People who play darts at home want a proper board on the wall that doesn't look like sports equipment when nobody is playing. They need a wall-hung dartboard cabinet: a full match board that can be shut away, with six steel-tip darts, chalk, an eraser and somewhere to chalk both sides' scores. The scores must face the throwing line during play. The cabinet must stay shut by itself.

The cabinet hangs in a dry room and is used several evenings a week for years. Dart holes must close again, and the owner must be able to turn the board without tools to spread the wear. Children will lean on the cabinet and pull on whatever stands open.

It is a middle-priced product: it must look like furniture, but every needless operation counts. The maker is a games-furniture works with a small wire and metal shop. Nobody there fits parts by hand, and special tools must pay back on this volume.

| Target | Value |
|---|---|
| Volume | 6,000 a year |
| Board, standard | 451 to 458 mm across |
| Match face, standard | scoring circle 340 ±1 mm, treble circle 214 ±1 mm; double and treble beds 8 ±0.3 mm; bulls 12.7 and 31.8 ±0.3 mm |
| Closed, width x height | at most 720 x 700 mm |
| Closed, projection from wall | at most 140 mm |
| Open width | at most 1,400 mm |
| Mass | at most 18 kg |
| Wall | studs 406 mm apart, 4 mm screws |
| Load on the case, besides its weight | 350 N down |
| Load at an open door's free edge | 60 N down |
| Pull to open a door | at most 20 N |
| Each dart | 20 to 28 g |

# The design

## What the room and the players ask

Three things set the layout: a 451 mm board, a 140 mm projection, and scores that face the thrower. The hanging load is 15 kg x 9.81 + 350 N = 497 N. With two hangers 406 mm apart and a child leaning on one end of the case, 307 mm from the middle, one hanger takes 147 / 2 + 350 x (0.5 + 307 / 406) = 513 N. An open door must carry its own weight and 60 N at its edge.

Two doors split the front. One full-width door would also fit within 1,400 mm, but it would weigh about 5.6 kg and pull sideways with 55 N x 0.315 m = 17 N m. Each half door weighs about 2.8 kg and pulls with 27.5 N x 0.161 m = 4.4 N m, and the two balance. Each carries one side's scoreboard.

| Choice | Alternative | Why it loses |
|---|---|---|
| Darts stand in the case's lower corners | Clipped to the doors, in front of the board | A flight with a vane square to the door needs 35 mm, 27 mm more than is free there: 149 mm projection |
| Self-closing wrap hinges | Concealed cup hinges | Usual ones stop short of 180 degrees |
| | Butt hinges and catches | Catches to set, and nothing holds an open door where it is left |
| V slot behind the board | Parallel slot | A screw set slightly too far out leaves the board loose |
| Separate spider wires, driven in and stapled | Welded grid | 100 crossings a board to weld, each softening hard wire |
| Pressed sisal | Cork or coiled paper | Holes stay open |

## Fitting it all into 122 mm

From the wall outward: 7 mm gap, 9 mm back, 9.7 mm behind the board, 38 mm board, 13.3 mm to the case's front edge, 3 mm door gap, 18 mm door and 24 mm knob. That makes 122 mm. The case is 614 x 608 mm and 75 mm deep. Inside, 59 mm is free above and below the board and 62 mm at each side, enough for hands and for the 20 mm lift that takes the board's screw over its bracket.

## Six darts beside a round board

Each block stands against a side wall and holds three darts 27 mm apart. With the vanes set diagonally, a flight is 25 mm across, so neighbours clear. The board's rim overhangs the innermost dart's way out. Drawn 25 mm from an upright hole, its flight would meet the rim by about 5 mm. The holes therefore lean 3 degrees toward the side wall, which leaves about 12 mm at rest and 2 mm as the point comes free.

## Hanging a board that mustn't rock

A 6 mm countersunk screw in the board's backing drops into an upward V slot, with flanks at 15 degrees. The flanks bear on the head's 45 degree cone, so the board draws toward the wall as it sinks, until three rubber bumpers are squeezed by 0.3 mm. The slot has 3 mm of drop to spare, which takes up 3 x sin 15° = 0.8 mm of error in the screw. Bumper friction stops the board turning by itself; a firm hand should still turn it. The number ring then springs out from under four clips and goes back with 20 on top.

## Doors that swing flat

The hinge pin stands 8 mm outside the case and 8 mm in front, so the door swings clear. Each pair is 392 mm apart. With 60 N at the edge the pull is (60 x 0.314 + 4.4) / 0.392 = 59 N at each hinge. At the top, the leaf that wraps the wall bears on the wood; at the bottom, two screws share it. A door of this width would have to weigh 23.2 / (9.81 x 0.161) = 14.7 kg to pull as hard, and these hinges are rated for 8 kg. Each door needs a stronger pair of hinges, rated for at least 15 kg at this width. Whether such a pair is sold that also closes itself, wraps a 19 mm wall and swings flat must still be checked. The springs give 0.8 N m each, so opening takes 2 x 0.8 / 0.294 = 5.4 N at the knob.

## Getting the load to the studs

Top and bottom run the full width and the sides stand between them on glued 8 mm dowels. The back is glued into a groove all round and keeps the case square. Two keyhole plates, 406 mm apart, screw to the top's rear edge. Bearing on a 4 mm wall screw is at worst 513 / (4 x 2) = 64 MPa. Two more wall screws, hidden behind the board, stop the case lifting off when a dart or door is pulled.

## A match face without welded crossings

Twenty radials start just outside the outer bull and hump over four rings. Their ends are driven 15 mm into the sisal, and staples hold them down in the double and treble beds. The staples reach 7.8 mm into the backing. Radials hooked over the outer bull would stand 1.6 mm inside it, and staples over the inner one 0.8 mm inside that; the 0.3 mm tolerance allows neither. Each bull ring therefore has four legs of the same wire welded beneath it, driven 15 mm into the sisal. That costs eight welds a board, and the legs' hold has to be tested. A closed steel band keeps the fibres packed, to help holes close.

## Materials and processes at 6,000 a year

| Pieces | Material | Process | What it asks |
|---|---|---|---|
| Top, bottom, sides, dart blocks | pine | moulded strip, crosscut, routed or drilled, painted | grain lengthwise; 4.5 mm lip behind the groove |
| Back | plywood, 9 mm | routed, painted | V grooves from one cutter |
| Doors, scoreboards, backing | MDF, 18, 4 and 18 mm | routed; all but the backing painted | stock thickness, pilot holes |
| Knobs, wall spacers | beech | turned; sawn from rod | grain along the axis |
| Eraser | beech, felt | routed; die-cut | stock felt |
| Hangers, bracket | DC01 steel, 2 mm | stamped, tumbled, zinc plated | one thickness, holes clear of bends |
| Rim band | DC01 steel, 0.8 mm | cut, rolled, butt welded, painted | holes clear of the seam |
| Rings, bulls and their legs, radials | spring steel wire, 1.4 mm | bent, rings butt welded, legs resistance welded, zinc plated | radials bent at two wire diameters; legs no wider than the ring |
| Number hoop, numerals | mild steel wire | bent, resistance welded, zinc plated | wires that cross where they weld |
| Ring clips | ABS | moulded | draft, even walls |
| Dart points | C45 steel | headed, hardened, ground | grinding stock |
| Dart barrels | C360 brass | turned, nickel plated | standard thread |

Hinges, dart shafts, flights, sisal, staples, bumpers, pads, O-rings, dowels, chalk and fasteners are bought.

## Order of assembly

1. Dowel the sides to the bottom, slide the back down its grooves, and close with the top.
2. Fit dart blocks, door pads, hangers, wall pads, spacers and bracket.
3. Fit scoreboards, knobs and hinges to the doors, then screw the hinges inside the case.
4. Force the sisal into the band, glue in the backing and nail the band to it. Lay the rings, drive the radials and staple them, then drive in the bulls on their legs. Add the number ring, bumpers and centre screw.
5. Hang the board, then add darts, eraser and chalk.

## Check against the brief

| Target | Verdict |
|---|---|
| Volume | Not shown: the tools' payback at 6,000 a year must be costed before release |
| Board | Met: 452.6 mm, within 451 to 458 |
| Match face | Met: circles 340 and 214, beds 8, bulls 12.7 and 31.8 with no wire standing inside their rings, all as drawn; whether bent and driven wires keep within the brief's tolerances must be measured on trial boards |
| Closed size | Met: 637 mm over the hinges x 608 mm, of 720 x 700 |
| Projection | Met: 122 mm with knobs, of 140 |
| Open width | Met: 1,257.5 mm, of 1,400 |
| Scores face the thrower | Met as drawn: doors open flat, scoreboards inside; the new hinges must hold them there too |
| Mass | Met by estimate: about 15 kg, of 18 |
| Wall | Met: keyholes 406 mm apart, slots 5 mm wide |
| 350 N on the case | To be tested |
| 60 N on a door | Missed on paper: the hinges are rated for an 8 kg door, not for a load at its edge; to be tested with the stronger ones |
| Pull to open | To be tested: about 5.4 N, light enough that a knock may open a door; the new hinges must close harder, within the 20 N allowed |
| Darts | Met by estimate: 24 g, within 20 to 28 |
| Years of use | Not shown: closing of holes, turning by hand, and wear of hinges and clips need an endurance test |

Some weak spots stay open:

- The backing has 0.8 mm of play in the band, which 0.2 % of swelling or cutting error would use up; it must be cut smaller if measured boards come near that.
- The barrel has only 0.85 mm of brass beside its thread and 0.6 mm round its O-ring, thinning to 0.35 mm at the mouth; if drop tests crack it, the tail must be thicker.
- Darts stored with their vanes square to the board touch their neighbours, and the innermost then brushes the rim as it is drawn. The instructions must tell players to set them diagonally.
- An open door pushed about 9 degrees past flat stops with its knob on the room's wall; the new hinges must stop it sooner, or the knob needs a soft pad.

The model that follows doesn't have the new hinges yet, and I am holding back its release for them.

design.py (build123d, millimetres) builds the pieces and their assembly, and ends with product, the parts list, where each made piece names the folder of its shop programs. Its other words: bodies: what moves as one, the first standing still; joins: how the copies of a body hold; joints: a tree, each at 0 in the pose drawn; holds_by: the pair that keeps a setting, or hand, or load; lifts_off: kept on by its weight, or free to be pulled out; flexible: thin and springy; stops: copies that meet at the end of a range; order: each copy with the way it comes from, and how far; show: about six seconds of the product at work; stands: false if it is held, hung or bolted down; mounted: what a wall, door or bench holds; yearly: how many are made in a year; spec: the ratings, loads, sizes and flows of such a product. Part 1 of 2:

FILE: design.py
from math import acos, atan, copysign, cos, degrees, radians, sin, sqrt, tan
from build123d import *


# Case
WIDTH, HEIGHT, WALL = 614, 608, 19
DEPTH = 75
EASE, SIDE_EASE = 1, 1.5  # chamfer on the edges that a hand meets; on those that the hinges wrap
INSIDE_W, INSIDE_H = WIDTH - 2 * WALL, HEIGHT - 2 * WALL
BACK_T, BACK_Y, GROOVE_DEEP, PLAY = 9, 61, 6, 0.5  # the back sits in a groove
GROOVE_R = 3  # cutter's radius at the ends of a stopped groove
GROOVE_L = INSIDE_W + 2 * (GROOVE_DEEP + GROOVE_R)
PLANK, PLANK_LINES, VEE = 103, 5, 1  # pitch and number of the back's V grooves; depth of all V grooves
DOWEL_D, DOWEL_L, DOWEL_IN_RAIL, DOWEL_Y = 8, 30, 11, (16, 48)  # corner dowels
FLUTES, FLUTE_R, DOWEL_CHAMFER = 16, 0.4, 1
DOWEL_X, RAIL_BORE, SIDE_BORE = (WIDTH - WALL) / 2, DOWEL_IN_RAIL + 1, DOWEL_L - DOWEL_IN_RAIL + 1
TROUGH_L, TROUGH_R, TROUGH_DEEP, TROUGH_Y = 300, 6, 2.5, 12  # for the chalk
DOOR_PAD_D, DOOR_PAD_X = 15, 11.5  # soft pads that the doors shut on
BLOCK_L, BLOCK_H = 103, 39
BLOCK_W, BLOCK_Y = 42, 27  # keeps the flights clear of the shut scoreboards, however they are turned
BLOCK_X = (INSIDE_W - BLOCK_L) / 2
DART_PITCH, DART_SHIFT, DART_LEAN = 27, 2.5, 3  # the holes stand and lean toward the case side, so that each dart draws out past the board's rim
DART_HOLE, DART_HOLE_DEEP = 2.6, 28

# Doors
DOOR_T, DOOR_GAP, MEETING_GAP = 18, 3, 2.5  # thickness; gaps to the case and to each other when shut
DOOR_W, DOOR_H = (WIDTH - MEETING_GAP) / 2, HEIGHT - 3
DOOR_LINES = (DOOR_W / 3, 2 * DOOR_W / 3)
SCORE_W, SCORE_H, SCORE_INSET = 202, 398, 10
SCORE_T = 4
SCORE_HOLES = [(i * (SCORE_W / 2 - SCORE_INSET), j * (SCORE_H / 2 - SCORE_INSET)) for i in (-1, 1) for j in (-1, 1)]
KNOB_X = DOOR_W - 20
KNOB_D, KNOB_H, KNOB_FOOT, KNOB_NECK, KNOB_PILOT_DEEP = 28, 24, 16, 11, 16
OVERSWING = 65  # degrees past flat at which a door meets the case

# Self-closing partial wrap hinges, a bought unit; the leaves are drawn shut, about the pin
HINGE_Z = HEIGHT / 2 - 108
HINGE_L, KNUCKLE, KNUCKLE_PLAY = 55, 10, 0.3
KNUCKLES = HINGE_L - 2 * (KNUCKLE + KNUCKLE_PLAY)  # over the door leaf's two
SHEET, BEND_R, CURL = 2, 1.6, 290  # thickness, inside radius, degrees of a knuckle
MID_R = BEND_R + SHEET / 2
PIN_OUT = 8  # from the case's side
PIN_FORWARD = 8  # from the case's front
PIN_D, PIN_HEAD_D, PIN_HEAD_H = 3, 5.5, 1
PIN_GRIP, PIN_PLAY = 0.1, 0.3  # tight in the case leaf, free in the door leaf
WINDOW = 29  # in the case leaf, where the door leaf nests
FLANGE, WINDOW_DOWN, WINDOW_R, CASE_SCREW_Y, CASE_SCREW_Z = 22, 5, 6, 11, 20  # inside the case wall
LEAF_W, EAR_R, EAR_X, EAR_Z, MID_SCREW_X, LEAF_HOLE = 27.5, 5, 25, 11.5, 9, 4
MID_HOLE, MID_SINK = 3.6, 6
NOTCH, STEP_Y = 15, 2  # between the door leaf's knuckles; where these widen
HOUSING_D, HOUSING_END_D, HOUSING_BAND, HOUSING_IN = 8.5, 7, 5, 1  # holds the closing spring and its cam, and bulges toward the case
CASE_CURL_R, DOOR_CURL_R = (PIN_D - PIN_GRIP + SHEET) / 2, (PIN_D + PIN_PLAY + SHEET) / 2
# A bent shape is (start, heading, strokes); a stroke is a length or (radius, degrees to the left, twist if any).
CASE_LEAF = ((-PIN_OUT - WALL - SHEET / 2, PIN_FORWARD + FLANGE), -90, [
    FLANGE - BEND_R, (MID_R, 90), WALL + PIN_OUT - BEND_R - MID_R - CASE_CURL_R, (MID_R, -90),
    PIN_FORWARD - SHEET - BEND_R, (CASE_CURL_R, CURL)])
DOOR_LEAF = ((-PIN_OUT - EAR_X - EAR_R, PIN_FORWARD - DOOR_GAP + SHEET / 2), 0, [
    PIN_OUT + EAR_X + EAR_R - MID_R - DOOR_CURL_R, (MID_R, -90), PIN_FORWARD - DOOR_GAP - BEND_R, (DOOR_CURL_R, CURL)])

# Wall hangers
STUDS = 406  # keyholes suit wall studs at 16 inch centres
HANGER_W, HANGER_H, HANGER_T, HANGER_TOP, HANGER_R = 56, 56, 2, 8, 4
HANGER_SCREWS, HANGER_HOLE, HANGER_SINK = (-19, 0, 19), 4.6, 7
KEY_D, KEY_SLOT, KEY_TOP, KEY_BOTTOM = 10, 5, 22, 35  # for a 4 mm wall screw
PAD_D = 16
LOCK_DOWN = 80  # holes behind the board, for two more 4 mm wall screws that lock the case on its keyholes
SPACER_D, SPACER_T = 25, DEPTH + HANGER_T - BACK_Y - BACK_T  # fills the gap to the wall at each

# Board bracket
BRACKET_UP, BRACKET_DOWN, BRACKET_RISE, BRACKET_WEB, BRACKET_FOOT, RAMP = 14, 22, 6.5, 24, 16, 60
BRACKET_BOLT_X, BOLT_HOLE = 27, 4.5
# The centre screw's countersunk head sinks into a V slot, which draws the board onto its bumpers until they are tight.
SLOT_W, SLOT_ANGLE, SLOT_SPARE = 6.2, 15, 3  # width at the foot; of each flank; drop left for a screw that stands too far out
SEAT_R = SLOT_W / 2 + SLOT_SPARE * sin(radians(SLOT_ANGLE))  # where the head's cone bears
SLOT_APEX = -SEAT_R / sin(radians(SLOT_ANGLE))
RAMP_L = (BRACKET_RISE - 2 * MID_R * (1 - cos(radians(RAMP)))) / sin(radians(RAMP))
BRACKET_HALF = BRACKET_WEB / 2 + 2 * MID_R * sin(radians(RAMP)) + RAMP_L * cos(radians(RAMP)) + BRACKET_FOOT
BRACKET = ((-BRACKET_HALF, -SHEET / 2), 0, [BRACKET_FOOT, (MID_R, -RAMP), RAMP_L, (MID_R, RAMP), BRACKET_WEB,
                                            (MID_R, RAMP), RAMP_L, (MID_R, -RAMP), BRACKET_FOOT])

# Board: an 18 inch bristle board with the standard match face
BED_D, BAND_T = 451, 0.8
BED_T, BACKING_T, BACKING_PLAY = 20, 18, 0.8
BOARD_D, BOARD_T, BACKING_D = BED_D + 2 * BAND_T, BED_T + BACKING_T, BED_D - BACKING_PLAY
BED_SPRING = 0.6  # the sisal is forced into the closed band through a tapered ring, and presses on it all round
FIBRE_GRIP = 0.08  # the sisal closes on what is driven into it
BUMPER_D, BUMPER_TIP_D, BUMPER_H, BUMPER_ROUND, BUMPER_HOLE, BUMPER_SINK, BUMPER_SEAT = 20, 17, 10, 1.1, 4.3, 9, 2.8
BUMPER_WASHER_D, BUMPER_WASHER_T = 10.6, 1  # moulded in
BUMPER_R, BUMPER_SQUEEZE = 150, 0.3  # by the board's weight in the V slot
STANDOFF = BUMPER_H - BUMPER_SQUEEZE
BAND_NAILS, BAND_HOLE, BAND_NAIL_Z = 9, 1.8, -BED_T - BACKING_T / 2  # the holes guide the nails, which need no pilots
SECTORS, WIRE, BED_WIDTH, DOUBLE_R, TREBLE_R = 20, 1.4, 8, 170, 107
RING_R = {"outer double": DOUBLE_R - WIRE / 2, "inner double": DOUBLE_R - BED_WIDTH - 1.5 * WIRE,
          "outer treble": TREBLE_R - WIRE / 2, "inner treble": TREBLE_R - BED_WIDTH - 1.5 * WIRE}
BULL_R = {"outer": (31.8 + WIRE) / 2, "inner": (12.7 + WIRE) / 2}
# A radial starts just outside the outer bull, humps over each ring, and is stapled down between each pair of rings.
WIRE_R, SPIKE, SPIKE_CHAMFER = 2 * WIRE, 15, 0.5  # bend radius of the hard wire; its ends are driven into the sisal
BULL_LEGS = 4  # welded beneath each bull, midway between radials, and driven in as deep
RADIAL_FROM, RADIAL_TO = BULL_R["outer"] + WIRE / 2 + 0.2, 181
HUMP = degrees(acos(1 - WIRE / (2 * WIRE_R)))
HUMP_L = sqrt(WIRE * (4 * WIRE_R - WIRE))
CROSSINGS = [RADIAL_FROM + WIRE_R - HUMP_L, *sorted(RING_R.values())]
RADIAL = ((RADIAL_FROM, -SPIKE), 90, [
    SPIKE + WIRE / 2 - WIRE_R, (WIRE_R, -90),
    *[s for a, b in zip(CROSSINGS, CROSSINGS[1:]) for s in (b - a - 2 * HUMP_L, (WIRE_R, HUMP), (WIRE_R, -2 * HUMP), (WIRE_R, HUMP))],
    RADIAL_TO - CROSSINGS[-1] - HUMP_L - WIRE_R, (WIRE_R, -90), SPIKE + WIRE / 2 - WIRE_R])
STAPLE_D = 0.8
STAPLE_L = 30  # through the sisal into the backing
STAPLE_R = (WIRE + STAPLE_D) / 2
STAPLE_LEG = STAPLE_L - STAPLE_R - STAPLE_D / 2
STAPLE = ((-STAPLE_R, WIRE / 2 - STAPLE_LEG), 90, [STAPLE_LEG, (STAPLE_R, -180), STAPLE_LEG])
HOOP_R, HOOP_WIRE = 216.5, 2
HOOP_SUNK = 0.4  # the clips press the hoop into the sisal
CLIP_R, CLIP_IN, CLIP_OUT, CLIP_W, CLIP_H, CLIP_CORNER, CLIP_HOLE = 211, 4.5, 7.5, 22, 3.5, 4, 2
CLIP_CORE, CLIP_BOSS, CLIP_FILLET = (6.2, 19, 2.5), 4, 0.4  # hollow underneath, for an even wall
NUMBERS = (20, 1, 18, 4, 13, 6, 10, 15, 2, 17, 3, 19, 7, 16, 8, 11, 14, 9, 12, 5)  # clockwise from the top
NUMERAL_R, NUMERAL_WIRE, NUMERAL_W, ONE_W, NUMERAL_GAP, KINK = 207, 1.6, 11, 5, 4.5, 1.6
NUMERALS = {  # bent wire, 22 high; a 9 is a 6 turned round
    "0": ((5.5, -5), 90, [10.5, (5.5, 180), 11, (5.5, 180)]),
    "1": ((2.5, -11), 90, [20.4, (KINK, 140), 4]),
    "2": ((-5.2, 4.8), 90, [1, (5.2, -215), 13.8, (KINK, 125), 8]),
    "3": ((-4, 7.5), 75, [(4.7, -255), (KINK, 180), (4.7, -255)]),
    "4": ((3, -11), 90, [20.4, (KINK, 155), 14.5, (KINK, 115, 12), 11]),
    "5": ((4.5, 11), 180, [7, (KINK, 90), 6.5, (KINK, 100), 1, (6.2, -250)]),
    "6": ((4.3, 8.8), 125, [(5.2, 145), 11.6, (5.2, 315)]),
    "7": ((-5.5, 11), 0, [9, (KINK, -112), 21.3]),
    "8": ((1.4, 1.6), 16, [(4.8, 310), 6.6, (5.2, -312)]),
}

# Darts, measured from the barrel's nose
THREAD_D, THREAD_PITCH, THREAD_L, THREAD_DEEP = 4.7, 0.81, 7.5, 9  # 2BA, the standard dart thread
TAP_DRILL, TAP_DRILL_DEEP, SEAT_DEEP = 3.9, 11, 7.5
O_RING_BORE, O_RING_CORD, GLAND_D, GLAND_DEEP = 3.5, 1, 5.2, 1.3  # squeezed by a fifth, it keeps the shaft from working loose
GLAND_LEAD = 0.25
POINT_D, POINT_L, POINT_IN, POINT_TAPER, POINT_SEAT = 2.35, 32, 7, 11, 2.33  # the standard 2.35 x 32 point
TIP_R = 0.4  # a round tip parts the fibres and slides off the wires
BARREL_L, BARREL_D, WAIST_D, NOSE_D, TAIL_D = 54, 9, 6.5, 5.5, 6.4
KNURLS = ((4, 14), (33, 43))
BARREL = [(NOSE_D / 2, 0), (BARREL_D / 2, KNURLS[0][0]), (BARREL_D / 2, KNURLS[0][1]), (WAIST_D / 2, KNURLS[0][1] + 3),
          (WAIST_D / 2, KNURLS[1][0] - 3), (BARREL_D / 2, KNURLS[1][0]), (BARREL_D / 2, KNURLS[1][1]),
          (TAIL_D / 2, KNURLS[1][1] + 3), (TAIL_D / 2, BARREL_L)]
SHAFT_L, SHAFT_D, COLLAR_D, COLLAR_L, SHAFT_TIP_D, SHAFT_TAPER = 48, 4.6, TAIL_D, 9, 3, 13
RINGS, RING_FIRST, RING_PITCH, RING_W, RING_DEEP = 6, 11, 3.8, 1.5, 0.3
RELIEF_D, RELIEF_W, THREAD_LEAD = 3.6, 1.5, 0.6
SLIT_W, SLIT_GRIP, SLIT_LEAD = 0.4, 0.12, 0.5  # the prongs are sprung inward, and grip any standard flight
SLIT_DEEP, SLIT_CORE = 8, 1.2  # a core hole clears the flight's folds
VANE_T = 0.2  # two plies of the standard 100 micron film
FLIGHT_R, FLIGHT_L, SHOULDER_R = 17.5, 44, 8
VANE = [(2.5, 0), (FLIGHT_R, 15), (FLIGHT_R, 33), (3, FLIGHT_L)]

# Eraser and chalk
ERASER_L, ERASER_W, ERASER_H, FELT_T, ERASER_X, ERASER_Y = 96, 38, 18, 10, -136, 22
ERASER_ROUND, COVE_R, COVE_DEEP, COVE_Z = 4, 5, 3, 8
CHALK_L, CHALK_D, CHALK_TIP_D, CHALK_X = 80, 10.5, 7, (-39, 128)

# Screws: thread, length, pilot hole
HINGE_SCREW, MID_SCREW, SCORE_SCREW, KNOB_SCREW = (3.5, 16, 2.4), (3, 16, 2), (2.9, 16, 2), (4.2, 32, 3)
HANGER_SCREW, BLOCK_SCREW, CENTRE_SCREW, BUMPER_SCREW = (3.5, 30, 2.5), (4, 40, 2.7), (6, 20, 4), (4.2, 16, 3)
PILOT_DEEP, HANGER_PILOT_DEEP, BLOCK_PILOT_DEEP = 14.5, 29, 23
SCORE_HOLE, KNOB_HOLE, BLOCK_HOLE = 3.2, 4.5, 4.5
BOLT_D, BOLT_L, WASHER_T = 4, 18, 0.8
CLIP_NAIL, BAND_NAIL = (1.8, 35, 4.2), (1.6, 20, 3.8)  # wire, length, head

LOW, HIGH = (Align.CENTER, Align.CENTER, Align.MIN), (Align.CENTER, Align.CENTER, Align.MAX)


def bent_line(start, heading, strokes):
    at, way, up = Vector(start), Vector(1, 0).rotate(Axis.Z, heading), Vector(0, 0, 1)
    with BuildLine() as line:
        for stroke in strokes:
            if isinstance(stroke, tuple):
                radius, angle, *twist = stroke
                up = up.rotate(Axis((0, 0, 0), way), sum(twist))
                arm = way.cross(up) * copysign(radius, angle)
                edge = ThreePointArc(*[at - arm + arm.rotate(Axis((0, 0, 0), up), angle * k / 2) for k in range(3)])
            else:
                edge = Line(at, at + way * stroke)
            at, way = edge @ 1, edge % 1
    return line.wire()


def bent_wire(shape, d):
    path = bent_line(*shape)
    with BuildPart() as wire:
        with BuildSketch(Plane(path @ 0, x_dir=(0, 0, 1), z_dir=path % 0)):
            Circle(d / 2)
        sweep(path=path)
    return wire.part


def bent_strip(shape, thickness, height):
    path = bent_line(*shape)
    with BuildPart() as strip:
        with BuildSketch(Plane(path @ 0, x_dir=(0, 0, 1), z_dir=path % 0)):
            Rectangle(height, thickness)
        sweep(path=path)
    return strip.part


def turned(outline):
    """A solid about z from its (radius, z) outline."""
    with BuildPart() as solid:
        with BuildSketch(Plane.XZ):
            Polygon((0, outline[0][1]), *outline, (0, outline[-1][1]), align=None)
        revolve(axis=Axis.Z)
    return solid.part


def drill(places, d, deep):
    """Blind holes down from each place, in the part being built."""
    with Locations(*places):
        Cylinder(d / 2, deep, align=HIGH, mode=Mode.SUBTRACT)


def vee_grooves(places, length):
    with BuildPart() as grooves:
        with BuildSketch(Plane.XZ):
            with Locations(*places):
                RegularPolygon(VEE, 4)
        extrude(amount=length / 2, both=True)
    return grooves.part


def case_board(length, groove_length, ease=EASE):
    """A wall of the case: inner face on z = 0, front edge on y = 0."""
    with BuildPart() as board:
        Box(length, DEPTH, WALL, align=(Align.CENTER, Align.MIN, Align.MAX))
        chamfer(board.edges().filter_by(Axis.X).group_by(Axis.Y)[0], ease)
        with BuildSketch():
            with Locations((0, BACK_Y + (BACK_T + PLAY) / 2)):
                RectangleRounded(groove_length, BACK_T + PLAY, GROOVE_R)
        extrude(amount=-GROOVE_DEEP, mode=Mode.SUBTRACT)
    return board.part


RAIL_DOWELS = [(i * DOWEL_X, y) for i in (-1, 1) for y in DOWEL_Y]
SIDE_DOWELS = [Pos(i * INSIDE_H / 2, y, -WALL / 2) * Rot(0, i * 90, 0) for i in (-1, 1) for y in DOWEL_Y]
DART_HOLES = [Pos(DART_SHIFT + k * DART_PITCH, 0, BLOCK_H) * Rot(0, DART_LEAN, 0) * Pos(0, 0, NOSE_D / 2 * tan(radians(DART_LEAN)))
              for k in (-1, 0, 1)]
BLOCK_PILOTS = [Pos(j * DART_PITCH / 2, 0) * Rot(180, 0, 0) for j in (-1, 1)]
BLOCK_SCREWS = [Pos(i * BLOCK_X, BLOCK_Y, -WALL) * pilot for i in (-1, 1) for pilot in BLOCK_PILOTS]
HANGER_PILOTS = [Pos(i * STUDS / 2 + x, DEPTH, -WALL / 2) * Rot(-90, 0, 0) for i in (-1, 1) for x in HANGER_SCREWS]
SIDE_PILOTS = [(i * HINGE_Z + j * CASE_SCREW_Z, CASE_SCREW_Y) for i in (-1, 1) for j in (-1, 1)]
EAR_PILOTS = [(EAR_X, i * HINGE_Z + j * EAR_Z) for i in (-1, 1) for j in (-1, 1)]
MID_PILOTS = [(MID_SCREW_X, i * HINGE_Z) for i in (-1, 1)]
SCORE_PILOTS = [(DOOR_W / 2 + x, y) for x, y in SCORE_HOLES]
BACK_W, BACK_H = INSIDE_W + 2 * (GROOVE_DEEP - PLAY), INSIDE_H + 2 * (GROOVE_DEEP - PLAY)
BACK_LINES = [(k - (PLANK_LINES - 1) / 2) * PLANK for k in range(PLANK_LINES)]
LOCKS = [(i * STUDS / 2, -LOCK_DOWN) for i in (-1, 1)]
BUMPERS = list(PolarLocations(BUMPER_R, 3, 90))
RADIALS = list(PolarLocations(0, SECTORS, 180 / SECTORS))
CLIPS = list(PolarLocations(CLIP_R, 4, 45))
STAPLES = [p * Pos(r - WIRE - BED_WIDTH / 2, 0) * Rot(0, 0, 90) for r in (TREBLE_R, DOUBLE_R) for p in RADIALS]
LEGS = [p for r in BULL_R.values() for p in PolarLocations(r, BULL_LEGS)]
BAND_PLACES = [p * Pos(0, 0, BAND_NAIL_Z) * Rot(0, 90, 0) for p in PolarLocations(BOARD_D / 2, BAND_NAILS, 90)]


def rail():
    with BuildPart() as part:
        add(case_board(WIDTH, GROOVE_L))
        drill(RAIL_DOWELS, DOWEL_D, RAIL_BORE)
    return part.part


def make_top():
    with BuildPart() as top:
        add(rail())
        drill(HANGER_PILOTS, HANGER_SCREW[2], HANGER_PILOT_DEEP)
    return top.part


def make_bottom():
    with BuildPart() as bottom:
        add(rail())
        with BuildSketch(Plane.XY.offset(TROUGH_R - TROUGH_DEEP)):
            with Locations((0, TROUGH_Y)):
                SlotCenterToCenter(TROUGH_L, 2 * TROUGH_R)
            split(bisect_by=Plane.XZ.offset(-TROUGH_Y))
        revolve(axis=Axis((0, TROUGH_Y, TROUGH_R - TROUGH_DEEP), (1, 0, 0)), mode=Mode.SUBTRACT)
        with Locations(*BLOCK_SCREWS):
            CounterSinkHole(BLOCK_HOLE / 2, BLOCK_SCREW[0], counter_sink_angle=90)
    return bottom.part


def make_side():
    with BuildPart() as side:
        add(case_board(INSIDE_H, HEIGHT, SIDE_EASE))
        drill(SIDE_DOWELS, DOWEL_D, SIDE_BORE)
        drill(SIDE_PILOTS, HINGE_SCREW[2], PILOT_DEEP)
    return side.part


def make_back():
    with BuildPart() as back:
        Box(BACK_W, BACK_H, BACK_T, align=HIGH)
        add(vee_grooves([(x, 0) for x in BACK_LINES], BACK_H), mode=Mode.SUBTRACT)
        drill([(i * BRACKET_BOLT_X, 0) for i in (-1, 1)] + LOCKS, BOLT_HOLE, BACK_T)
    return back.part


def make_wall_spacer():
    with BuildPart() as spacer:
        Cylinder(SPACER_D / 2, SPACER_T, align=HIGH)
        Hole(BOLT_HOLE / 2)
    return spacer.part


def make_dart_block():
    with BuildPart() as block:
        Box(BLOCK_L, BLOCK_W, BLOCK_H, align=LOW)
        chamfer(block.edges().filter_by(Axis.X).group_by(Axis.Z)[-1], EASE)
        drill(DART_HOLES, DART_HOLE, DART_HOLE_DEEP)
        drill(BLOCK_PILOTS, BLOCK_SCREW[2], BLOCK_PILOT_DEEP)
    return block.part


def make_door():
    """Inner face on z = 0, hinge edge on x = 0."""
    with BuildPart() as door:
        Box(DOOR_W, DOOR_H, DOOR_T, align=(Align.MIN, Align.CENTER, Align.MAX))
        chamfer(door.edges().filter_by(Plane.XY), EASE)
        add(vee_grooves([(x, z) for x in DOOR_LINES for z in (0, -DOOR_T)], DOOR_H), mode=Mode.SUBTRACT)  # outer face
        drill(EAR_PILOTS, HINGE_SCREW[2], PILOT_DEEP)
        drill(MID_PILOTS, MID_SCREW[2], PILOT_DEEP)
        drill(SCORE_PILOTS, SCORE_SCREW[2], PILOT_DEEP)
        drill([(KNOB_X, 0)], KNOB_HOLE, DOOR_T)
    return door.part

def make_scoreboard():
    with BuildPart() as scoreboard:
        Box(SCORE_W, SCORE_H, SCORE_T, align=HIGH)
        drill(SCORE_HOLES, SCORE_HOLE, SCORE_T)
    return scoreboard.part


def knob_outline():
    with BuildLine() as outline:
        FilletPolyline((KNOB_FOOT / 2, 0), (KNOB_NECK / 2, KNOB_H / 3), (KNOB_D / 2, 3 * KNOB_H / 4),
                       (KNOB_D / 2, KNOB_H), (0, KNOB_H), radius=4)
    return outline.wire()

def make_knob():
    with BuildPart() as knob:
        with BuildSketch(Plane.XZ):
            with BuildLine():
                add(knob_outline())
                Polyline((0, KNOB_H), (0, 0), (KNOB_FOOT / 2, 0))
            make_face()
        revolve(axis=Axis.Z)
        drill([Rot(180, 0, 0)], KNOB_SCREW[2], KNOB_PILOT_DEEP)
    return knob.part


def hanger_outline():
    with BuildSketch() as outline:
        with Locations((0, HANGER_TOP - HANGER_H / 2)):
            RectangleRounded(HANGER_W, HANGER_H, HANGER_R)
        SlotCenterPoint((0, -(KEY_TOP + KEY_BOTTOM) / 2), (0, -KEY_TOP), KEY_SLOT, mode=Mode.SUBTRACT)
        with Locations((0, -KEY_BOTTOM)):
            Circle(KEY_D / 2, mode=Mode.SUBTRACT)
    return outline.sketch


def make_hanger():
    with BuildPart() as hanger:
        extrude(hanger_outline(), HANGER_T)
        with Locations(*[(x, 0, HANGER_T) for x in HANGER_SCREWS]):
            CounterSinkHole(HANGER_HOLE / 2, HANGER_SINK / 2, counter_sink_angle=90)
    return hanger.part


SLOT_MOUTH = (BRACKET_UP + 1 - SLOT_APEX) * tan(radians(SLOT_ANGLE))
SLOT = [(0, SLOT_APEX), (SLOT_MOUTH, BRACKET_UP + 1), (-SLOT_MOUTH, BRACKET_UP + 1)]


def make_bracket():
    with BuildPart() as bracket:
        with Locations((0, 0, (BRACKET_UP - BRACKET_DOWN) / 2)):
            add(bent_strip(BRACKET, SHEET, BRACKET_UP + BRACKET_DOWN))
        ends = bracket.edges().filter_by(Axis.Y).group_by(Axis.X)
        fillet(ends[0] + ends[-1], EAR_R)
        with BuildSketch(Plane.XZ) as openings:
            Polygon(*SLOT, align=None)
            fillet(openings.vertices().sort_by(Axis.Y)[0], SLOT_W / 2)
            with Locations((-BRACKET_BOLT_X, 0), (BRACKET_BOLT_X, 0)):
                Circle(BOLT_HOLE / 2)
        extrude(amount=BRACKET_RISE + SHEET, mode=Mode.SUBTRACT)
    return bracket.part


# The board's pieces share one origin: the middle of the playing face, z toward the player.
def make_sisal_bed():
    with BuildPart() as bed:
        Cylinder((BED_D + BED_SPRING) / 2, BED_T, align=HIGH)
        # where the spikes, staples and nails part the fibres
        drill([p * Pos(r, 0) for p in RADIALS for r in (RADIAL_FROM, RADIAL_TO)] + LEGS, WIRE - FIBRE_GRIP, SPIKE)
        drill([p * Pos(i * STAPLE_R, 0) for p in STAPLES for i in (-1, 1)], STAPLE_D, BED_T)
        drill(CLIPS, CLIP_NAIL[0], BED_T)
        with Locations(*[p * Pos(r, 0) for p in RADIALS for r in (RADIAL_FROM + WIRE_R / 2, RADIAL_TO - WIRE_R / 2)]):
            Box(WIRE_R, WIRE, WIRE_R, align=HIGH, mode=Mode.SUBTRACT)
    return bed.part


def make_backing():
    with BuildPart() as backing:
        with Locations((0, 0, -BED_T)):
            Cylinder(BACKING_D / 2, BACKING_T, align=HIGH)
        rear = Pos(0, 0, -BOARD_T)
        drill([rear * Rot(180, 0, 0)], CENTRE_SCREW[2], BACKING_T)
        drill([rear * p * Rot(180, 0, 0) for p in BUMPERS], BUMPER_SCREW[2], PILOT_DEEP)
    return backing.part


def make_rim_band():
    """A closed hoop: the strip's ends are butt welded, at the bottom."""
    with BuildPart() as band:
        Cylinder(BOARD_D / 2, BOARD_T, align=HIGH)
        Hole(BED_D / 2)
        drill(BAND_PLACES, BAND_HOLE, 2 * BAND_T)
    return band.part


def make_ring(radius, d=WIRE):
    with BuildPart() as ring:
        Torus(radius, d / 2, align=LOW)
    return ring.part


def make_bull_leg():
    return turned([(WIRE / 2 - SPIKE_CHAMFER, -SPIKE), (WIRE / 2, SPIKE_CHAMFER - SPIKE), (WIRE / 2, 0)])


def make_radial():
    with BuildPart() as radial:
        add(bent_wire(RADIAL, WIRE))
        chamfer(radial.faces().filter_by(GeomType.PLANE).edges(), SPIKE_CHAMFER)
    return radial.part


def make_numeral(digit):
    return bent_wire(NUMERALS[digit], NUMERAL_WIRE)


def numeral_places(digit):
    """Where a digit stands on the hoop; the numbers of the lower half have their feet outward."""
    places = []
    for k, number in enumerate(NUMBERS):
        place = Rot(0, 0, -k * 360 / SECTORS) * Pos(0, NUMERAL_R, HOOP_WIRE - HOOP_SUNK + NUMERAL_WIRE / 2) * Rot(0, 0, 180 * (5 <= k < 15))
        widths = [ONE_W if c == "1" else NUMERAL_W for c in str(number)]
        shifts = [0] if number < 10 else [-(widths[1] + NUMERAL_GAP) / 2, (widths[0] + NUMERAL_GAP) / 2]
        places += [place * Pos(x, 0) * Rot(0, 0, 180 * (c == "9")) for c, x in zip(str(number), shifts) if c.replace("9", "6") == digit]
    return places


def clip_blank():
    with BuildPart() as blank:
        with BuildSketch():
            with Locations(((CLIP_OUT - CLIP_IN) / 2, 0)):
                RectangleRounded(CLIP_IN + CLIP_OUT, CLIP_W, CLIP_CORNER)
        extrude(amount=CLIP_H, taper=1.5)
    return blank.part


def make_ring_clip():
    """About its nail; the lip reaches out over the hoop."""
    with BuildPart() as clip:
        add(clip_blank())
        with BuildSketch():
            Rectangle(2 * CLIP_W, 2 * CLIP_W)
            with Locations((-CLIP_R, 0)):
                Circle(HOOP_R - HOOP_WIRE / 2, mode=Mode.SUBTRACT)
            RectangleRounded(*CLIP_CORE)
            Circle(CLIP_BOSS / 2, mode=Mode.SUBTRACT)
        extrude(amount=HOOP_WIRE - HOOP_SUNK, mode=Mode.SUBTRACT)
        hollow, lip = clip.faces().filter_by(Plane.XY).group_by(Axis.Z)[1].sort_by(Axis.X)
        fillet(hollow.edges() + [lip.edges().sort_by(Axis.X)[0]], CLIP_FILLET)
        Hole(CLIP_HOLE / 2)
    return clip.part


TIP_Z = POINT_IN - POINT_L
POINT = [(TIP_R, TIP_Z + TIP_R), (POINT_D / 2, TIP_Z + POINT_TAPER), (POINT_D / 2, POINT_IN - 0.5), (POINT_D / 2 - 0.2, POINT_IN)]


def make_dart_point():
    with BuildPart() as point:
        with BuildSketch(Plane.XZ):
            with BuildLine():
                Polyline(*POINT, (0, POINT_IN), (0, TIP_Z))
                RadiusArc((0, TIP_Z), POINT[0], -TIP_R)
            make_face()
        revolve(axis=Axis.Z)
    return point.part


def make_dart_barrel():
    with BuildPart() as barrel:
        add(turned(BARREL))
        with Locations((0, 0, BARREL_L)):
            CounterSinkHole(GLAND_D / 2, GLAND_D / 2 + GLAND_LEAD, GLAND_DEEP, 90)
        drill([(0, 0, BARREL_L)], THREAD_D, THREAD_DEEP)
        drill([(0, 0, BARREL_L)], TAP_DRILL, TAP_DRILL_DEEP)
        drill([Rot(180, 0, 0)], POINT_SEAT, SEAT_DEEP)
    return barrel.part


def make_eraser_block():
    with BuildPart() as block:
        with BuildSketch(Plane.YZ) as section:
            Rectangle(ERASER_W, ERASER_H, align=(Align.CENTER, Align.MIN))
            fillet(section.vertices().group_by(Axis.Y)[-1], ERASER_ROUND)
            with Locations(*[(i * (ERASER_W / 2 + COVE_R - COVE_DEEP), COVE_Z) for i in (-1, 1)]):
                Circle(COVE_R, mode=Mode.SUBTRACT)
        extrude(amount=ERASER_L / 2, both=True)
    return block.part


def make_eraser_felt():
    with BuildPart() as felt:
        with BuildSketch():
            RectangleRounded(ERASER_L, ERASER_W, 1)
        extrude(amount=FELT_T)
    return felt.part


# Bought parts
def make_case_leaf():
    """The hinge's fixed part, with the pin and the spring's housing."""
    with BuildPart() as leaf:
        add(bent_strip(CASE_LEAF, SHEET, HINGE_L))
        fillet(leaf.edges().filter_by(Axis.X).group_by(Axis.Y)[-1], EAR_R)
        with BuildSketch(Plane.YZ):
            with Locations((PIN_FORWARD + WINDOW_DOWN, 0)):
                RectangleRounded(2 * WALL, WINDOW, WINDOW_R, align=(Align.MAX, Align.CENTER))
        extrude(amount=2 * WALL, both=True, mode=Mode.SUBTRACT)
        with Locations((-PIN_OUT, 0)):
            Box(WALL, 2 * WALL, HINGE_L - 2 * KNUCKLE, align=(Align.MIN, Align.CENTER, Align.CENTER), mode=Mode.SUBTRACT)
        drill([Pos(-PIN_OUT - WALL, PIN_FORWARD + CASE_SCREW_Y, j * CASE_SCREW_Z) * Rot(0, 90, 0) for j in (-1, 1)], LEAF_HOLE, SHEET)
        pin = [(PIN_D / 2, HINGE_L / 2), (PIN_HEAD_D / 2, HINGE_L / 2), (PIN_D / 2, HINGE_L / 2 + PIN_HEAD_H)]
        housing = [(HOUSING_D / 2, HOUSING_BAND / 2), (HOUSING_END_D / 2, NOTCH / 2 - KNUCKLE_PLAY)]
        for x, half in ((0, pin), (-HOUSING_IN, housing)):
            add(Pos(x, 0) * turned([(r, -z) for r, z in reversed(half)] + half))
    return leaf.part


def door_leaf_plate():
    """Outline of the door leaf where it lies on the door, from the door's edge."""
    with BuildSketch() as plate:
        Rectangle(EAR_X + EAR_R / 2, LEAF_W, align=(Align.MAX, Align.CENTER))
        with Locations((-EAR_X, 0)):
            Rectangle(EAR_R, 2 * EAR_Z, align=(Align.MAX, Align.CENTER))
            with Locations((0, EAR_Z), (0, -EAR_Z)):
                Circle(EAR_R)
    return plate.sketch


def make_door_leaf():
    face = Plane.XZ.offset(DOOR_GAP - PIN_FORWARD).shift_origin((-PIN_OUT, PIN_FORWARD - DOOR_GAP, 0))
    with BuildPart() as leaf:
        add(bent_strip(DOOR_LEAF, SHEET, KNUCKLES))
        with BuildSketch(face):
            with Locations((PIN_OUT - PIN_D / 2, 0)):
                Rectangle(2 * EAR_X, HINGE_L, align=(Align.MAX, Align.CENTER))
            add(door_leaf_plate(), mode=Mode.SUBTRACT)
            Rectangle(2 * EAR_R + PIN_OUT, LEAF_W, mode=Mode.SUBTRACT)
        extrude(amount=PIN_FORWARD - DOOR_GAP - STEP_Y, both=True, mode=Mode.SUBTRACT)
        with Locations((-PIN_OUT, 0)):
            Box(WALL, WALL, NOTCH, align=(Align.MIN, Align.CENTER, Align.CENTER), mode=Mode.SUBTRACT)
        drill([face * Pos(-EAR_X, j * EAR_Z, 0) for j in (-1, 1)], LEAF_HOLE, SHEET)
        with Locations(face * Pos(-MID_SCREW_X, 0, -SHEET) * Rot(180, 0, 0)):
            CounterSinkHole(MID_HOLE / 2, MID_SINK / 2, SHEET, 90)
    return leaf.part


SHAFT = [(THREAD_D / 2 - THREAD_LEAD, -THREAD_L), (THREAD_D / 2, THREAD_LEAD - THREAD_L), (THREAD_D / 2, 0), (COLLAR_D / 2, 0),
         (COLLAR_D / 2, 2), (SHAFT_D / 2, COLLAR_L), (SHAFT_D / 2, SHAFT_L - SHAFT_TAPER), (SHAFT_TIP_D / 2, SHAFT_L)]
SHAFT_GROOVES = [(-RELIEF_W, RELIEF_W, RELIEF_D)] + [(RING_FIRST + k * RING_PITCH, RING_W, SHAFT_D - 2 * RING_DEEP) for k in range(RINGS)]
SLIT = [(SLIT_W / 2, SHAFT_L - SLIT_DEEP), (SLIT_GRIP / 2, SHAFT_L - SLIT_LEAD), (SLIT_W / 2, SHAFT_L)]


def make_dart_shaft():
    with BuildPart() as shaft:
        add(turned(SHAFT))
        with BuildSketch(Plane.XZ):
            for z, width, d in SHAFT_GROOVES:
                with Locations((d / 2, z)):
                    Rectangle(COLLAR_D, width, align=Align.MIN)
        revolve(axis=Axis.Z, mode=Mode.SUBTRACT)
        for plane in (Plane.XZ, Plane.YZ):
            with BuildSketch(plane):
                Polygon(*SLIT, *[(-x, z) for x, z in reversed(SLIT)], align=None)
            extrude(amount=COLLAR_D, both=True, mode=Mode.SUBTRACT)
        drill([(0, 0, SHAFT_L)], SLIT_CORE, SLIT_DEEP)
    return shaft.part


def make_flight():
    with BuildPart() as flight:
        for plane in (Plane.XZ, Plane.YZ):
            with BuildSketch(plane) as vanes:
                Polygon(*VANE, *[(-r, z) for r, z in reversed(VANE)], align=None)
                corners = vanes.vertices().group_by(Axis.X)
                fillet(corners[0] + corners[-1], SHOULDER_R)
            extrude(amount=VANE_T / 2, both=True)
    return flight.part


def make_chalk():
    return turned([(CHALK_D / 2, 0), (CHALK_TIP_D / 2, CHALK_L)])


def cross_head(outline, d):
    with BuildPart() as screw:
        add(turned(outline))
        with Locations(*[Pos(0, 0, outline[-1][1]) * Rot(0, 0, a) for a in (0, 90)]):
            Box(d, 0.2 * d, 0.4 * d, align=HIGH, mode=Mode.SUBTRACT)
    return screw.part


def make_pan_screw(d, length, *_):
    return cross_head([(0.1 * d, -length), (d / 2, 0.8 * d - length), (d / 2, 0), (0.95 * d, 0), (0.95 * d, 0.48 * d), (0.64 * d, 0.83 * d)], d)


def make_flat_screw(d, length, *_):
    return cross_head([(0.04 * d, -length), (d / 2, 1.2 * d - length), (d / 2, -d / 2), (d, 0)], d)


def make_bolt():
    return cross_head([(1.55, -BOLT_L), (BOLT_D / 2, 0.5 - BOLT_L), (BOLT_D / 2, 0), (4, 0), (4, 1.4), (2.45, 3.1)], BOLT_D)


def make_nut():
    with BuildPart() as nut:
        with BuildSketch():
            RegularPolygon(3.5, 6, major_radius=False)
        extrude(amount=3.2)
        add(turned([(3.3, 3.2), (2.8, 5)]))  # holds the nylon ring
        Hole(BOLT_D / 2)
    return nut.part


def make_washer():
    with BuildPart() as washer:
        Cylinder(4.5, WASHER_T, align=LOW)
        Hole(2.15)
    return washer.part


def make_nail(d, length, head):
    top = 0.45 * d
    return turned([(0.05 * d, top - length), (d / 2, top - length + 1.6 * d), (d / 2, 0), (head / 2, top / 3), (head / 2, top)])


def make_staple():
    return bent_wire(STAPLE, STAPLE_D)


def make_dowel():
    with BuildPart() as dowel:
        Cylinder(DOWEL_D / 2, DOWEL_L)
        chamfer(dowel.edges().filter_by(GeomType.CIRCLE), DOWEL_CHAMFER)
        with PolarLocations(DOWEL_D / 2, FLUTES, 180 / FLUTES):
            Cylinder(FLUTE_R, DOWEL_L, mode=Mode.SUBTRACT)
    return dowel.part


def make_o_ring():
    with BuildPart() as ring:
        Torus((O_RING_BORE + O_RING_CORD) / 2, O_RING_CORD / 2)
    return ring.part


def make_pad(d, height):
    return turned([(0.42 * d, -height), (d / 2, 0)])


def make_bumper_washer():
    with BuildPart() as washer:
        with Locations((0, 0, -BUMPER_SEAT)):
            Cylinder(BUMPER_WASHER_D / 2, BUMPER_WASHER_T, align=LOW)
        Hole(BUMPER_HOLE / 2)
    return washer.part


def make_bumper():
    with BuildPart() as bumper:
        Cone(BUMPER_TIP_D / 2, BUMPER_D / 2, BUMPER_H, align=HIGH)
        fillet(bumper.edges().group_by(Axis.Z)[0], BUMPER_ROUND)
        with Locations(Pos(0, 0, -BUMPER_H) * Rot(180, 0, 0)):
            CounterBoreHole(BUMPER_HOLE / 2, BUMPER_SINK / 2, BUMPER_H - BUMPER_SEAT)
        add(make_bumper_washer(), mode=Mode.SUBTRACT)
    return bumper.part


# Places
FRONT, REAR = Rot(90, 0, 0), Rot(-90, 0, 0)  # z toward the player; z toward the wall
CENTRE = Pos(0, 0, HEIGHT / 2)
HANDS = [CENTRE, CENTRE * Rot(0, 180, 0)]  # right, left
PIN_X, DOWEL_Z = WIDTH / 2 + PIN_OUT, WALL - DOWEL_IN_RAIL + DOWEL_L / 2
SIDE_AT = [hand * Pos(INSIDE_W / 2, 0, 0) * Rot(0, -90, 0) for hand in HANDS]
HINGE_AT = [hand * Pos(PIN_X, -PIN_FORWARD, j * HINGE_Z) for hand in HANDS for j in (-1, 1)]
DOOR_AT = [hand * Pos(PIN_X + PIN_OUT, DOOR_GAP - 2 * PIN_FORWARD, 0) * FRONT for hand in HANDS]
BOARD_Y = BACK_Y - STANDOFF - BOARD_T
BOARD = CENTRE * Pos(0, BOARD_Y, 0) * FRONT
SEAM = BOARD * RADIALS[0]  # the rings' ends meet under a radial, the bulls' over a leg
HANGER_AT = [Pos(i * STUDS / 2, DEPTH, HEIGHT - WALL / 2) * Rot(0, 0, 180) * FRONT for i in (-1, 1)]
BOLT_AT = [CENTRE * Pos(i * BRACKET_BOLT_X, BACK_Y, 0) for i in (-1, 1)]

BLOCK_AT = [Pos(i * BLOCK_X, BLOCK_Y, WALL) * Rot(0, 0, 90 - 90 * i) for i in (-1, 1)]
DART_AT = [block * hole * Rot(0, 0, 45) for block in BLOCK_AT for hole in DART_HOLES]
FLIGHT_AT = [dart * Pos(0, 0, BARREL_L + SHAFT_L - SLIT_DEEP) for dart in DART_AT]
CHALK_TILT = degrees(atan((CHALK_D - CHALK_TIP_D) / 2 / CHALK_L))

CHALK_AT = [Pos(x, TROUGH_Y, WALL - TROUGH_DEEP + CHALK_D / 2) * Rot(0, i * (90 + CHALK_TILT), 0) for x, i in zip(CHALK_X, (1, -1))]

if __name__ == "__main__":
    side, door, block, dowel = make_side(), make_door(), make_dart_block(), make_dowel()
    case_leaf, door_leaf, staple = make_case_leaf(), make_door_leaf(), make_staple()
    point, barrel, shaft, flight = make_dart_point(), make_dart_barrel(), make_dart_shaft(), make_flight()
    hinge_screw, radial, numeral = make_pan_screw(*HINGE_SCREW), make_radial(), {digit: make_numeral(digit) for digit in NUMERALS}
    assembly = Compound(children=[
        Pos(0, 0, WALL) * make_bottom(),  # Bottom-1
        Pos(0, 0, HEIGHT - WALL) * Rot(0, 180, 0) * make_top(),  # Top-1
        *[at * side for at in SIDE_AT],  # Side
        *[Pos(x, y, z) * dowel for z in (DOWEL_Z, HEIGHT - DOWEL_Z) for x, y in RAIL_DOWELS],  # Dowel
        CENTRE * Pos(0, BACK_Y, 0) * FRONT * make_back(),  # Back-1
        *[at * block for at in BLOCK_AT],  # Dart block
        *[Pos(0, 0, WALL) * at * make_flat_screw(*BLOCK_SCREW) for at in BLOCK_SCREWS],  # Block screw
        *[Pos(i * DOOR_PAD_X, 0, z) * REAR * make_pad(DOOR_PAD_D, DOOR_GAP) for i in (1, -1) for z in (WALL / 2, HEIGHT - WALL / 2)],  # Door pad
        *[at * make_hanger() for at in HANGER_AT],  # Hanger
        *[at * Pos(x, 0, HANGER_T + HANGER_SCREW[0] - HANGER_SINK / 2) * make_flat_screw(*HANGER_SCREW) for at in HANGER_AT for x in HANGER_SCREWS],  # Hanger screw
        *[Pos(i * STUDS / 2, DEPTH, WALL / 2) * FRONT * make_pad(PAD_D, HANGER_T) for i in (-1, 1)],  # Wall pad
        *[CENTRE * Pos(x, BACK_Y + BACK_T, z) * FRONT * make_wall_spacer() for x, z in LOCKS],  # Wall spacer
        CENTRE * Pos(0, BACK_Y, 0) * make_bracket(),  # Bracket-1
        *[at * REAR * Pos(0, 0, BACK_T) * make_washer() for at in BOLT_AT],  # Washer
        *[at * REAR * Pos(0, 0, BACK_T + WASHER_T) * make_bolt() for at in BOLT_AT],  # Bolt
        *[at * FRONT * Pos(0, 0, SHEET) * make_nut() for at in BOLT_AT],  # Nut
        *[at * case_leaf for at in HINGE_AT],  # Case leaf
        *[at * Rot(0, 0, 180) * door_leaf for at in HINGE_AT],  # Door leaf
        *[at * Pos(x, y, SHEET) * hinge_screw for at in SIDE_AT for x, y in SIDE_PILOTS],  # Case hinge screw
        *[at * door for at in DOOR_AT],  # Door
        *[at * Pos(x, y, SHEET) * hinge_screw for at in DOOR_AT for x, y in EAR_PILOTS],  # Door hinge screw
        *[at * Pos(x, y, SHEET + MID_SCREW[0] - MID_SINK / 2) * make_flat_screw(*MID_SCREW) for at in DOOR_AT for x, y in MID_PILOTS],  # Flat hinge screw
        *[at * Pos(DOOR_W / 2, 0, SCORE_T) * make_scoreboard() for at in DOOR_AT],  # Scoreboard
        *[at * Pos(x, y, SCORE_T) * make_pan_screw(*SCORE_SCREW) for at in DOOR_AT for x, y in SCORE_PILOTS],  # Scoreboard screw
        *[at * Pos(KNOB_X, 0, -DOOR_T) * Rot(180, 0, 0) * make_knob() for at in DOOR_AT],  # Knob
        *[at * Pos(KNOB_X, 0) * make_pan_screw(*KNOB_SCREW) for at in DOOR_AT],  # Knob screw
        BOARD * make_backing(),  # Backing-1
        BOARD * make_sisal_bed(),  # Sisal bed-1
        BOARD * make_rim_band(),  # Rim band-1
        *[BOARD * at * make_nail(*BAND_NAIL) for at in BAND_PLACES],  # Band nail
        SEAM * make_ring(RING_R["outer double"]),  # Outer double ring-1
        SEAM * make_ring(RING_R["inner double"]),  # Inner double ring-1
        SEAM * make_ring(RING_R["outer treble"]),  # Outer treble ring-1
        SEAM * make_ring(RING_R["inner treble"]),  # Inner treble ring-1
        *[BOARD * at * FRONT * radial for at in RADIALS],  # Radial
        BOARD * make_ring(BULL_R["outer"]),  # Outer bull-1
        BOARD * make_ring(BULL_R["inner"]),  # Inner bull-1
        *[BOARD * at * make_bull_leg() for at in LEGS],  # Bull leg
        *[BOARD * at * FRONT * staple for at in STAPLES],  # Staple
        BOARD * Pos(0, 0, -HOOP_SUNK) * make_ring(HOOP_R, HOOP_WIRE),  # Number hoop-1
        *[BOARD * at * numeral["0"] for at in numeral_places("0")],  # Numeral 0
        *[BOARD * at * numeral["1"] for at in numeral_places("1")],  # Numeral 1
        *[BOARD * at * numeral["2"] for at in numeral_places("2")],  # Numeral 2
        *[BOARD * at * numeral["3"] for at in numeral_places("3")],  # Numeral 3
        *[BOARD * at * numeral["4"] for at in numeral_places("4")],  # Numeral 4
        *[BOARD * at * numeral["5"] for at in numeral_places("5")],  # Numeral 5
        *[BOARD * at * numeral["6"] for at in numeral_places("6")],  # Numeral 6
        *[BOARD * at * numeral["7"] for at in numeral_places("7")],  # Numeral 7
        *[BOARD * at * numeral["8"] for at in numeral_places("8")],  # Numeral 8
        *[BOARD * at * make_ring_clip() for at in CLIPS],  # Ring clip
        *[BOARD * at * Pos(0, 0, CLIP_H) * make_nail(*CLIP_NAIL) for at in CLIPS],  # Clip nail
        *[BOARD * at * Pos(0, 0, -BOARD_T) * make_bumper() for at in BUMPERS],  # Bumper
        *[BOARD * at * Pos(0, 0, -BOARD_T) * make_bumper_washer() for at in BUMPERS],  # Bumper washer
        *[BOARD * at * Pos(0, 0, -BOARD_T - BUMPER_SEAT) * Rot(180, 0, 0) * make_pan_screw(*BUMPER_SCREW) for at in BUMPERS],  # Bumper screw
        CENTRE * Pos(0, BACK_Y - BRACKET_RISE + CENTRE_SCREW[0] - SEAT_R, 0) * REAR * make_flat_screw(*CENTRE_SCREW),  # Centre screw-1
        *[at * point for at in DART_AT],  # Dart point
        *[at * barrel for at in DART_AT],  # Dart barrel
        *[at * Pos(0, 0, BARREL_L) * shaft for at in DART_AT],  # Dart shaft
        *[at * Pos(0, 0, BARREL_L - GLAND_DEEP / 2) * make_o_ring() for at in DART_AT],  # O-ring
        *[at * flight for at in FLIGHT_AT[:3]],  # Red flight
        *[at * flight for at in FLIGHT_AT[3:]],  # Black flight
        Pos(ERASER_X, ERASER_Y, WALL) * make_eraser_felt(),  # Eraser felt-1
        Pos(ERASER_X, ERASER_Y, WALL + FELT_T) * make_eraser_block(),  # Eraser block-1
        *[at * make_chalk() for at in CHALK_AT],  # Chalk
    ])


def copies(name, *numbers):
    return [f"{name}-{n}" for n in numbers]


def series(name, count, group=0):
    """The group-th run of count copies."""
    return copies(name, *range(group * count + 1, (group + 1) * count + 1))


def made(material, finish, *names, **more):
    return {name: {"folder": name.lower().replace(" ", "_"), "material": material, "finish": finish, **more} for name in names}


def put(what, way=(0, 0, 1), travel=60):
    return {"put": what if isinstance(what, list) else [what], "from": list(way), "travel": travel}


UP, DOWN, AHEAD, BEHIND = (0, 0, 1), (0, 0, -1), (0, -1, 0), (0, 1, 0)
BLACK, HINGE_BLACK = "#1d1d1f paint", "blackened steel"
HINGE = "self-closing partial wrap hinge 55 mm for a 19 mm wall, spring cam 0.8 N m when shut, friction hold when open, 8 kg a pair"
FLIGHT = "dart flight, standard shape 35 x 44, 100 micron laminated polyester"
RING_NAMES = [f"{name.capitalize()} ring" for name in RING_R] + ["Outer bull", "Inner bull"]
RING_COPIES = [f"{name}-1" for name in RING_NAMES]
NUMERAL_COPIES = [c for digit in NUMERALS for c in series(f"Numeral {digit}", len(numeral_places(digit)))]
FLIGHTS = series("Red flight", 3) + series("Black flight", 3)


def door_parts(k):
    return [f"Door-{k + 1}", f"Scoreboard-{k + 1}", f"Knob-{k + 1}", f"Knob screw-{k + 1}", *series("Door leaf", 2, k),
            *series("Scoreboard screw", 4, k), *series("Door hinge screw", 4, k), *series("Flat hinge screw", 2, k)]


def door_steps(k):
    return [{"group": f"door {k + 1}", "steps": [
        {"put": [f"Door-{k + 1}"]}, put(f"Scoreboard-{k + 1}", AHEAD),
        put(series("Scoreboard screw", 4, k), AHEAD), put(f"Knob-{k + 1}", BEHIND), put(f"Knob screw-{k + 1}", AHEAD),
        *[put([f"Door leaf-{n}", f"Case leaf-{n}"], AHEAD) for n in (2 * k + 1, 2 * k + 2)],
        put(series("Door hinge screw", 4, k) + series("Flat hinge screw", 2, k), AHEAD)]},
        put(f"@door {k + 1}", AHEAD), put(series("Case hinge screw", 4, k), (2 * k - 1, 0, 0), 25)]


def dart_steps(n):
    way = DART_AT[n - 1].z_axis.direction
    return [{"group": f"dart {n}", "steps": [
        {"put": [f"Dart barrel-{n}"]}, put(f"Dart point-{n}", -way),
        {"group": f"shaft {n}", "steps": [{"put": [f"Dart shaft-{n}"]}, put(f"O-ring-{n}", -way, 15)]}, put(f"@shaft {n}", way),
        put(FLIGHTS[n - 1], way, 15)]}, {"put": [f"@dart {n}"], "path": [list(way * (1 - TIP_Z)), [0, -DEPTH, 0]]}]


def bull_steps(k):
    return [{"group": f"bull {k + 1}", "steps": [{"put": [RING_COPIES[4 + k]]}, put(series("Bull leg", BULL_LEGS, k), BEHIND)]},
            put(f"@bull {k + 1}", AHEAD)]


BOARD_STEPS = [
    {"put": ["Rim band-1"]}, put("Sisal bed-1", BEHIND), put("Backing-1", BEHIND),
    *[put(name, (BOARD * at).z_axis.direction, 30) for name, at in zip(series("Band nail", BAND_NAILS), BAND_PLACES)],
    put(RING_COPIES[:4], AHEAD), put(series("Radial", SECTORS), AHEAD), put(series("Staple", len(STAPLES)), AHEAD),
    *bull_steps(0), *bull_steps(1),
    {"group": "number ring", "steps": [{"put": ["Number hoop-1"]}, put(NUMERAL_COPIES, AHEAD)]}, put("@number ring", AHEAD),
    put(series("Ring clip", 4), AHEAD), put(series("Clip nail", 4), AHEAD),
    *[put([f"Bumper-{n}", f"Bumper washer-{n}"], BEHIND) for n in (1, 2, 3)], put(series("Bumper screw", 3) + ["Centre screw-1"], BEHIND)]

product = {
    "name": "Dartboard cabinet",
    "yearly": 6000,
    "pieces": {
        **made("pine", BLACK, "Bottom", "Top", "Side", "Dart block"),  # sprayed with the back once the case is glued up
        **made("plywood", BLACK, "Back"),
        **made("MDF", BLACK, "Door"),
        **made("MDF", "#161618 paint", "Scoreboard"),
        **made("MDF", "MDF", "Backing"),
        **made("beech", BLACK, "Knob"),
        **made("beech", "beech", "Wall spacer"),
        **made("beech", "#34363a paint", "Eraser block"),
        **made("felt", "#a39e98 felt", "Eraser felt"),
        **made("steel DC01", BLACK, "Rim band"),
        **made("steel DC01", "zinc steel", "Hanger", "Bracket"),
        **made("spring steel", "zinc steel", *RING_NAMES, "Radial", "Bull leg"),  # high-tensile wire; each ring is butt welded to itself
        **made("mild steel S235", "zinc steel", "Number hoop", *[f"Numeral {digit}" for digit in NUMERALS]),
        **made("ABS", "black plastic", "Ring clip"),
        **made("steel C45", "bright steel", "Dart point"),
        **made("brass C360", "nickel", "Dart barrel", threads=[{"male": False, "d": THREAD_D, "pitch": THREAD_PITCH, "from": [0, 0, BARREL_L - GLAND_DEEP], "to": [0, 0, BARREL_L - THREAD_DEEP]}]),
        "Dart shaft": {"bought": "dart shaft 48 mm, 2BA, aluminium, with sprung prongs", "material": "aluminium", "finish": "black paint", "grams": 2.4,
                       "threads": [{"male": True, "d": THREAD_D, "pitch": THREAD_PITCH, "from": [0, 0, -RELIEF_W], "to": [0, 0, -THREAD_L]}]},
        "Red flight": {"bought": FLIGHT, "material": "PET", "finish": "#a8322d plastic", "grams": 0.6, "flexible": True},
        "Black flight": {"bought": FLIGHT, "material": "PET", "finish": "black plastic", "grams": 0.6, "flexible": True},
        "Case leaf": {"bought": HINGE, "material": "mild steel", "finish": HINGE_BLACK, "grams": 40},
        "Door leaf": {"bought": HINGE, "material": "mild steel", "finish": HINGE_BLACK, "grams": 20},
        "Sisal bed": {"bought": "sisal fibre slugs, pressed to a disc 451 x 20", "material": "felt", "finish": "#343436 felt", "grams": 2300},
        "Chalk": {"bought": "chalk stick 10 x 80", "material": "chalk", "finish": "white paint", "grams": 7},
        "Dowel": {"bought": "wood dowel 8 x 30, beech, fluted", "material": "beech", "finish": "beech", "grams": 1},
        "Door pad": {"bought": "FOOT 15x3", "finish": "#77777a rubber"},
        "Wall pad": {"bought": "FOOT 16x2"},
        "Bumper": {"bought": "rubber foot 20 x 10, screw hole M4, 9 kg", "material": "rubber", "finish": "black rubber", "grams": 2.5},
        "Bumper washer": {"bought": "rubber foot 20 x 10, screw hole M4, 9 kg", "material": "mild steel", "finish": "zinc steel", "grams": 0.6},
        "O-ring": {"bought": "ORING 3.5x1"},
        "Staple": {"bought": "wire staple 0.8 x 30, round crown 1.4 inside, galvanised", "material": "zinc steel", "finish": "zinc steel", "grams": 0.24},
        "Band nail": {"bought": "nail 1.6 x 20, flat head 3.8, steel", "material": "mild steel wire", "finish": HINGE_BLACK, "grams": 0.33},
        "Clip nail": {"bought": "nail 1.8 x 35, flat head 4.2, steel", "material": "mild steel wire", "finish": "bright steel", "grams": 0.7},
        "Bolt": {"bought": "ISO7045 M4x18"}, "Nut": {"bought": "ISO10511 M4"}, "Washer": {"bought": "ISO7089 M4"},
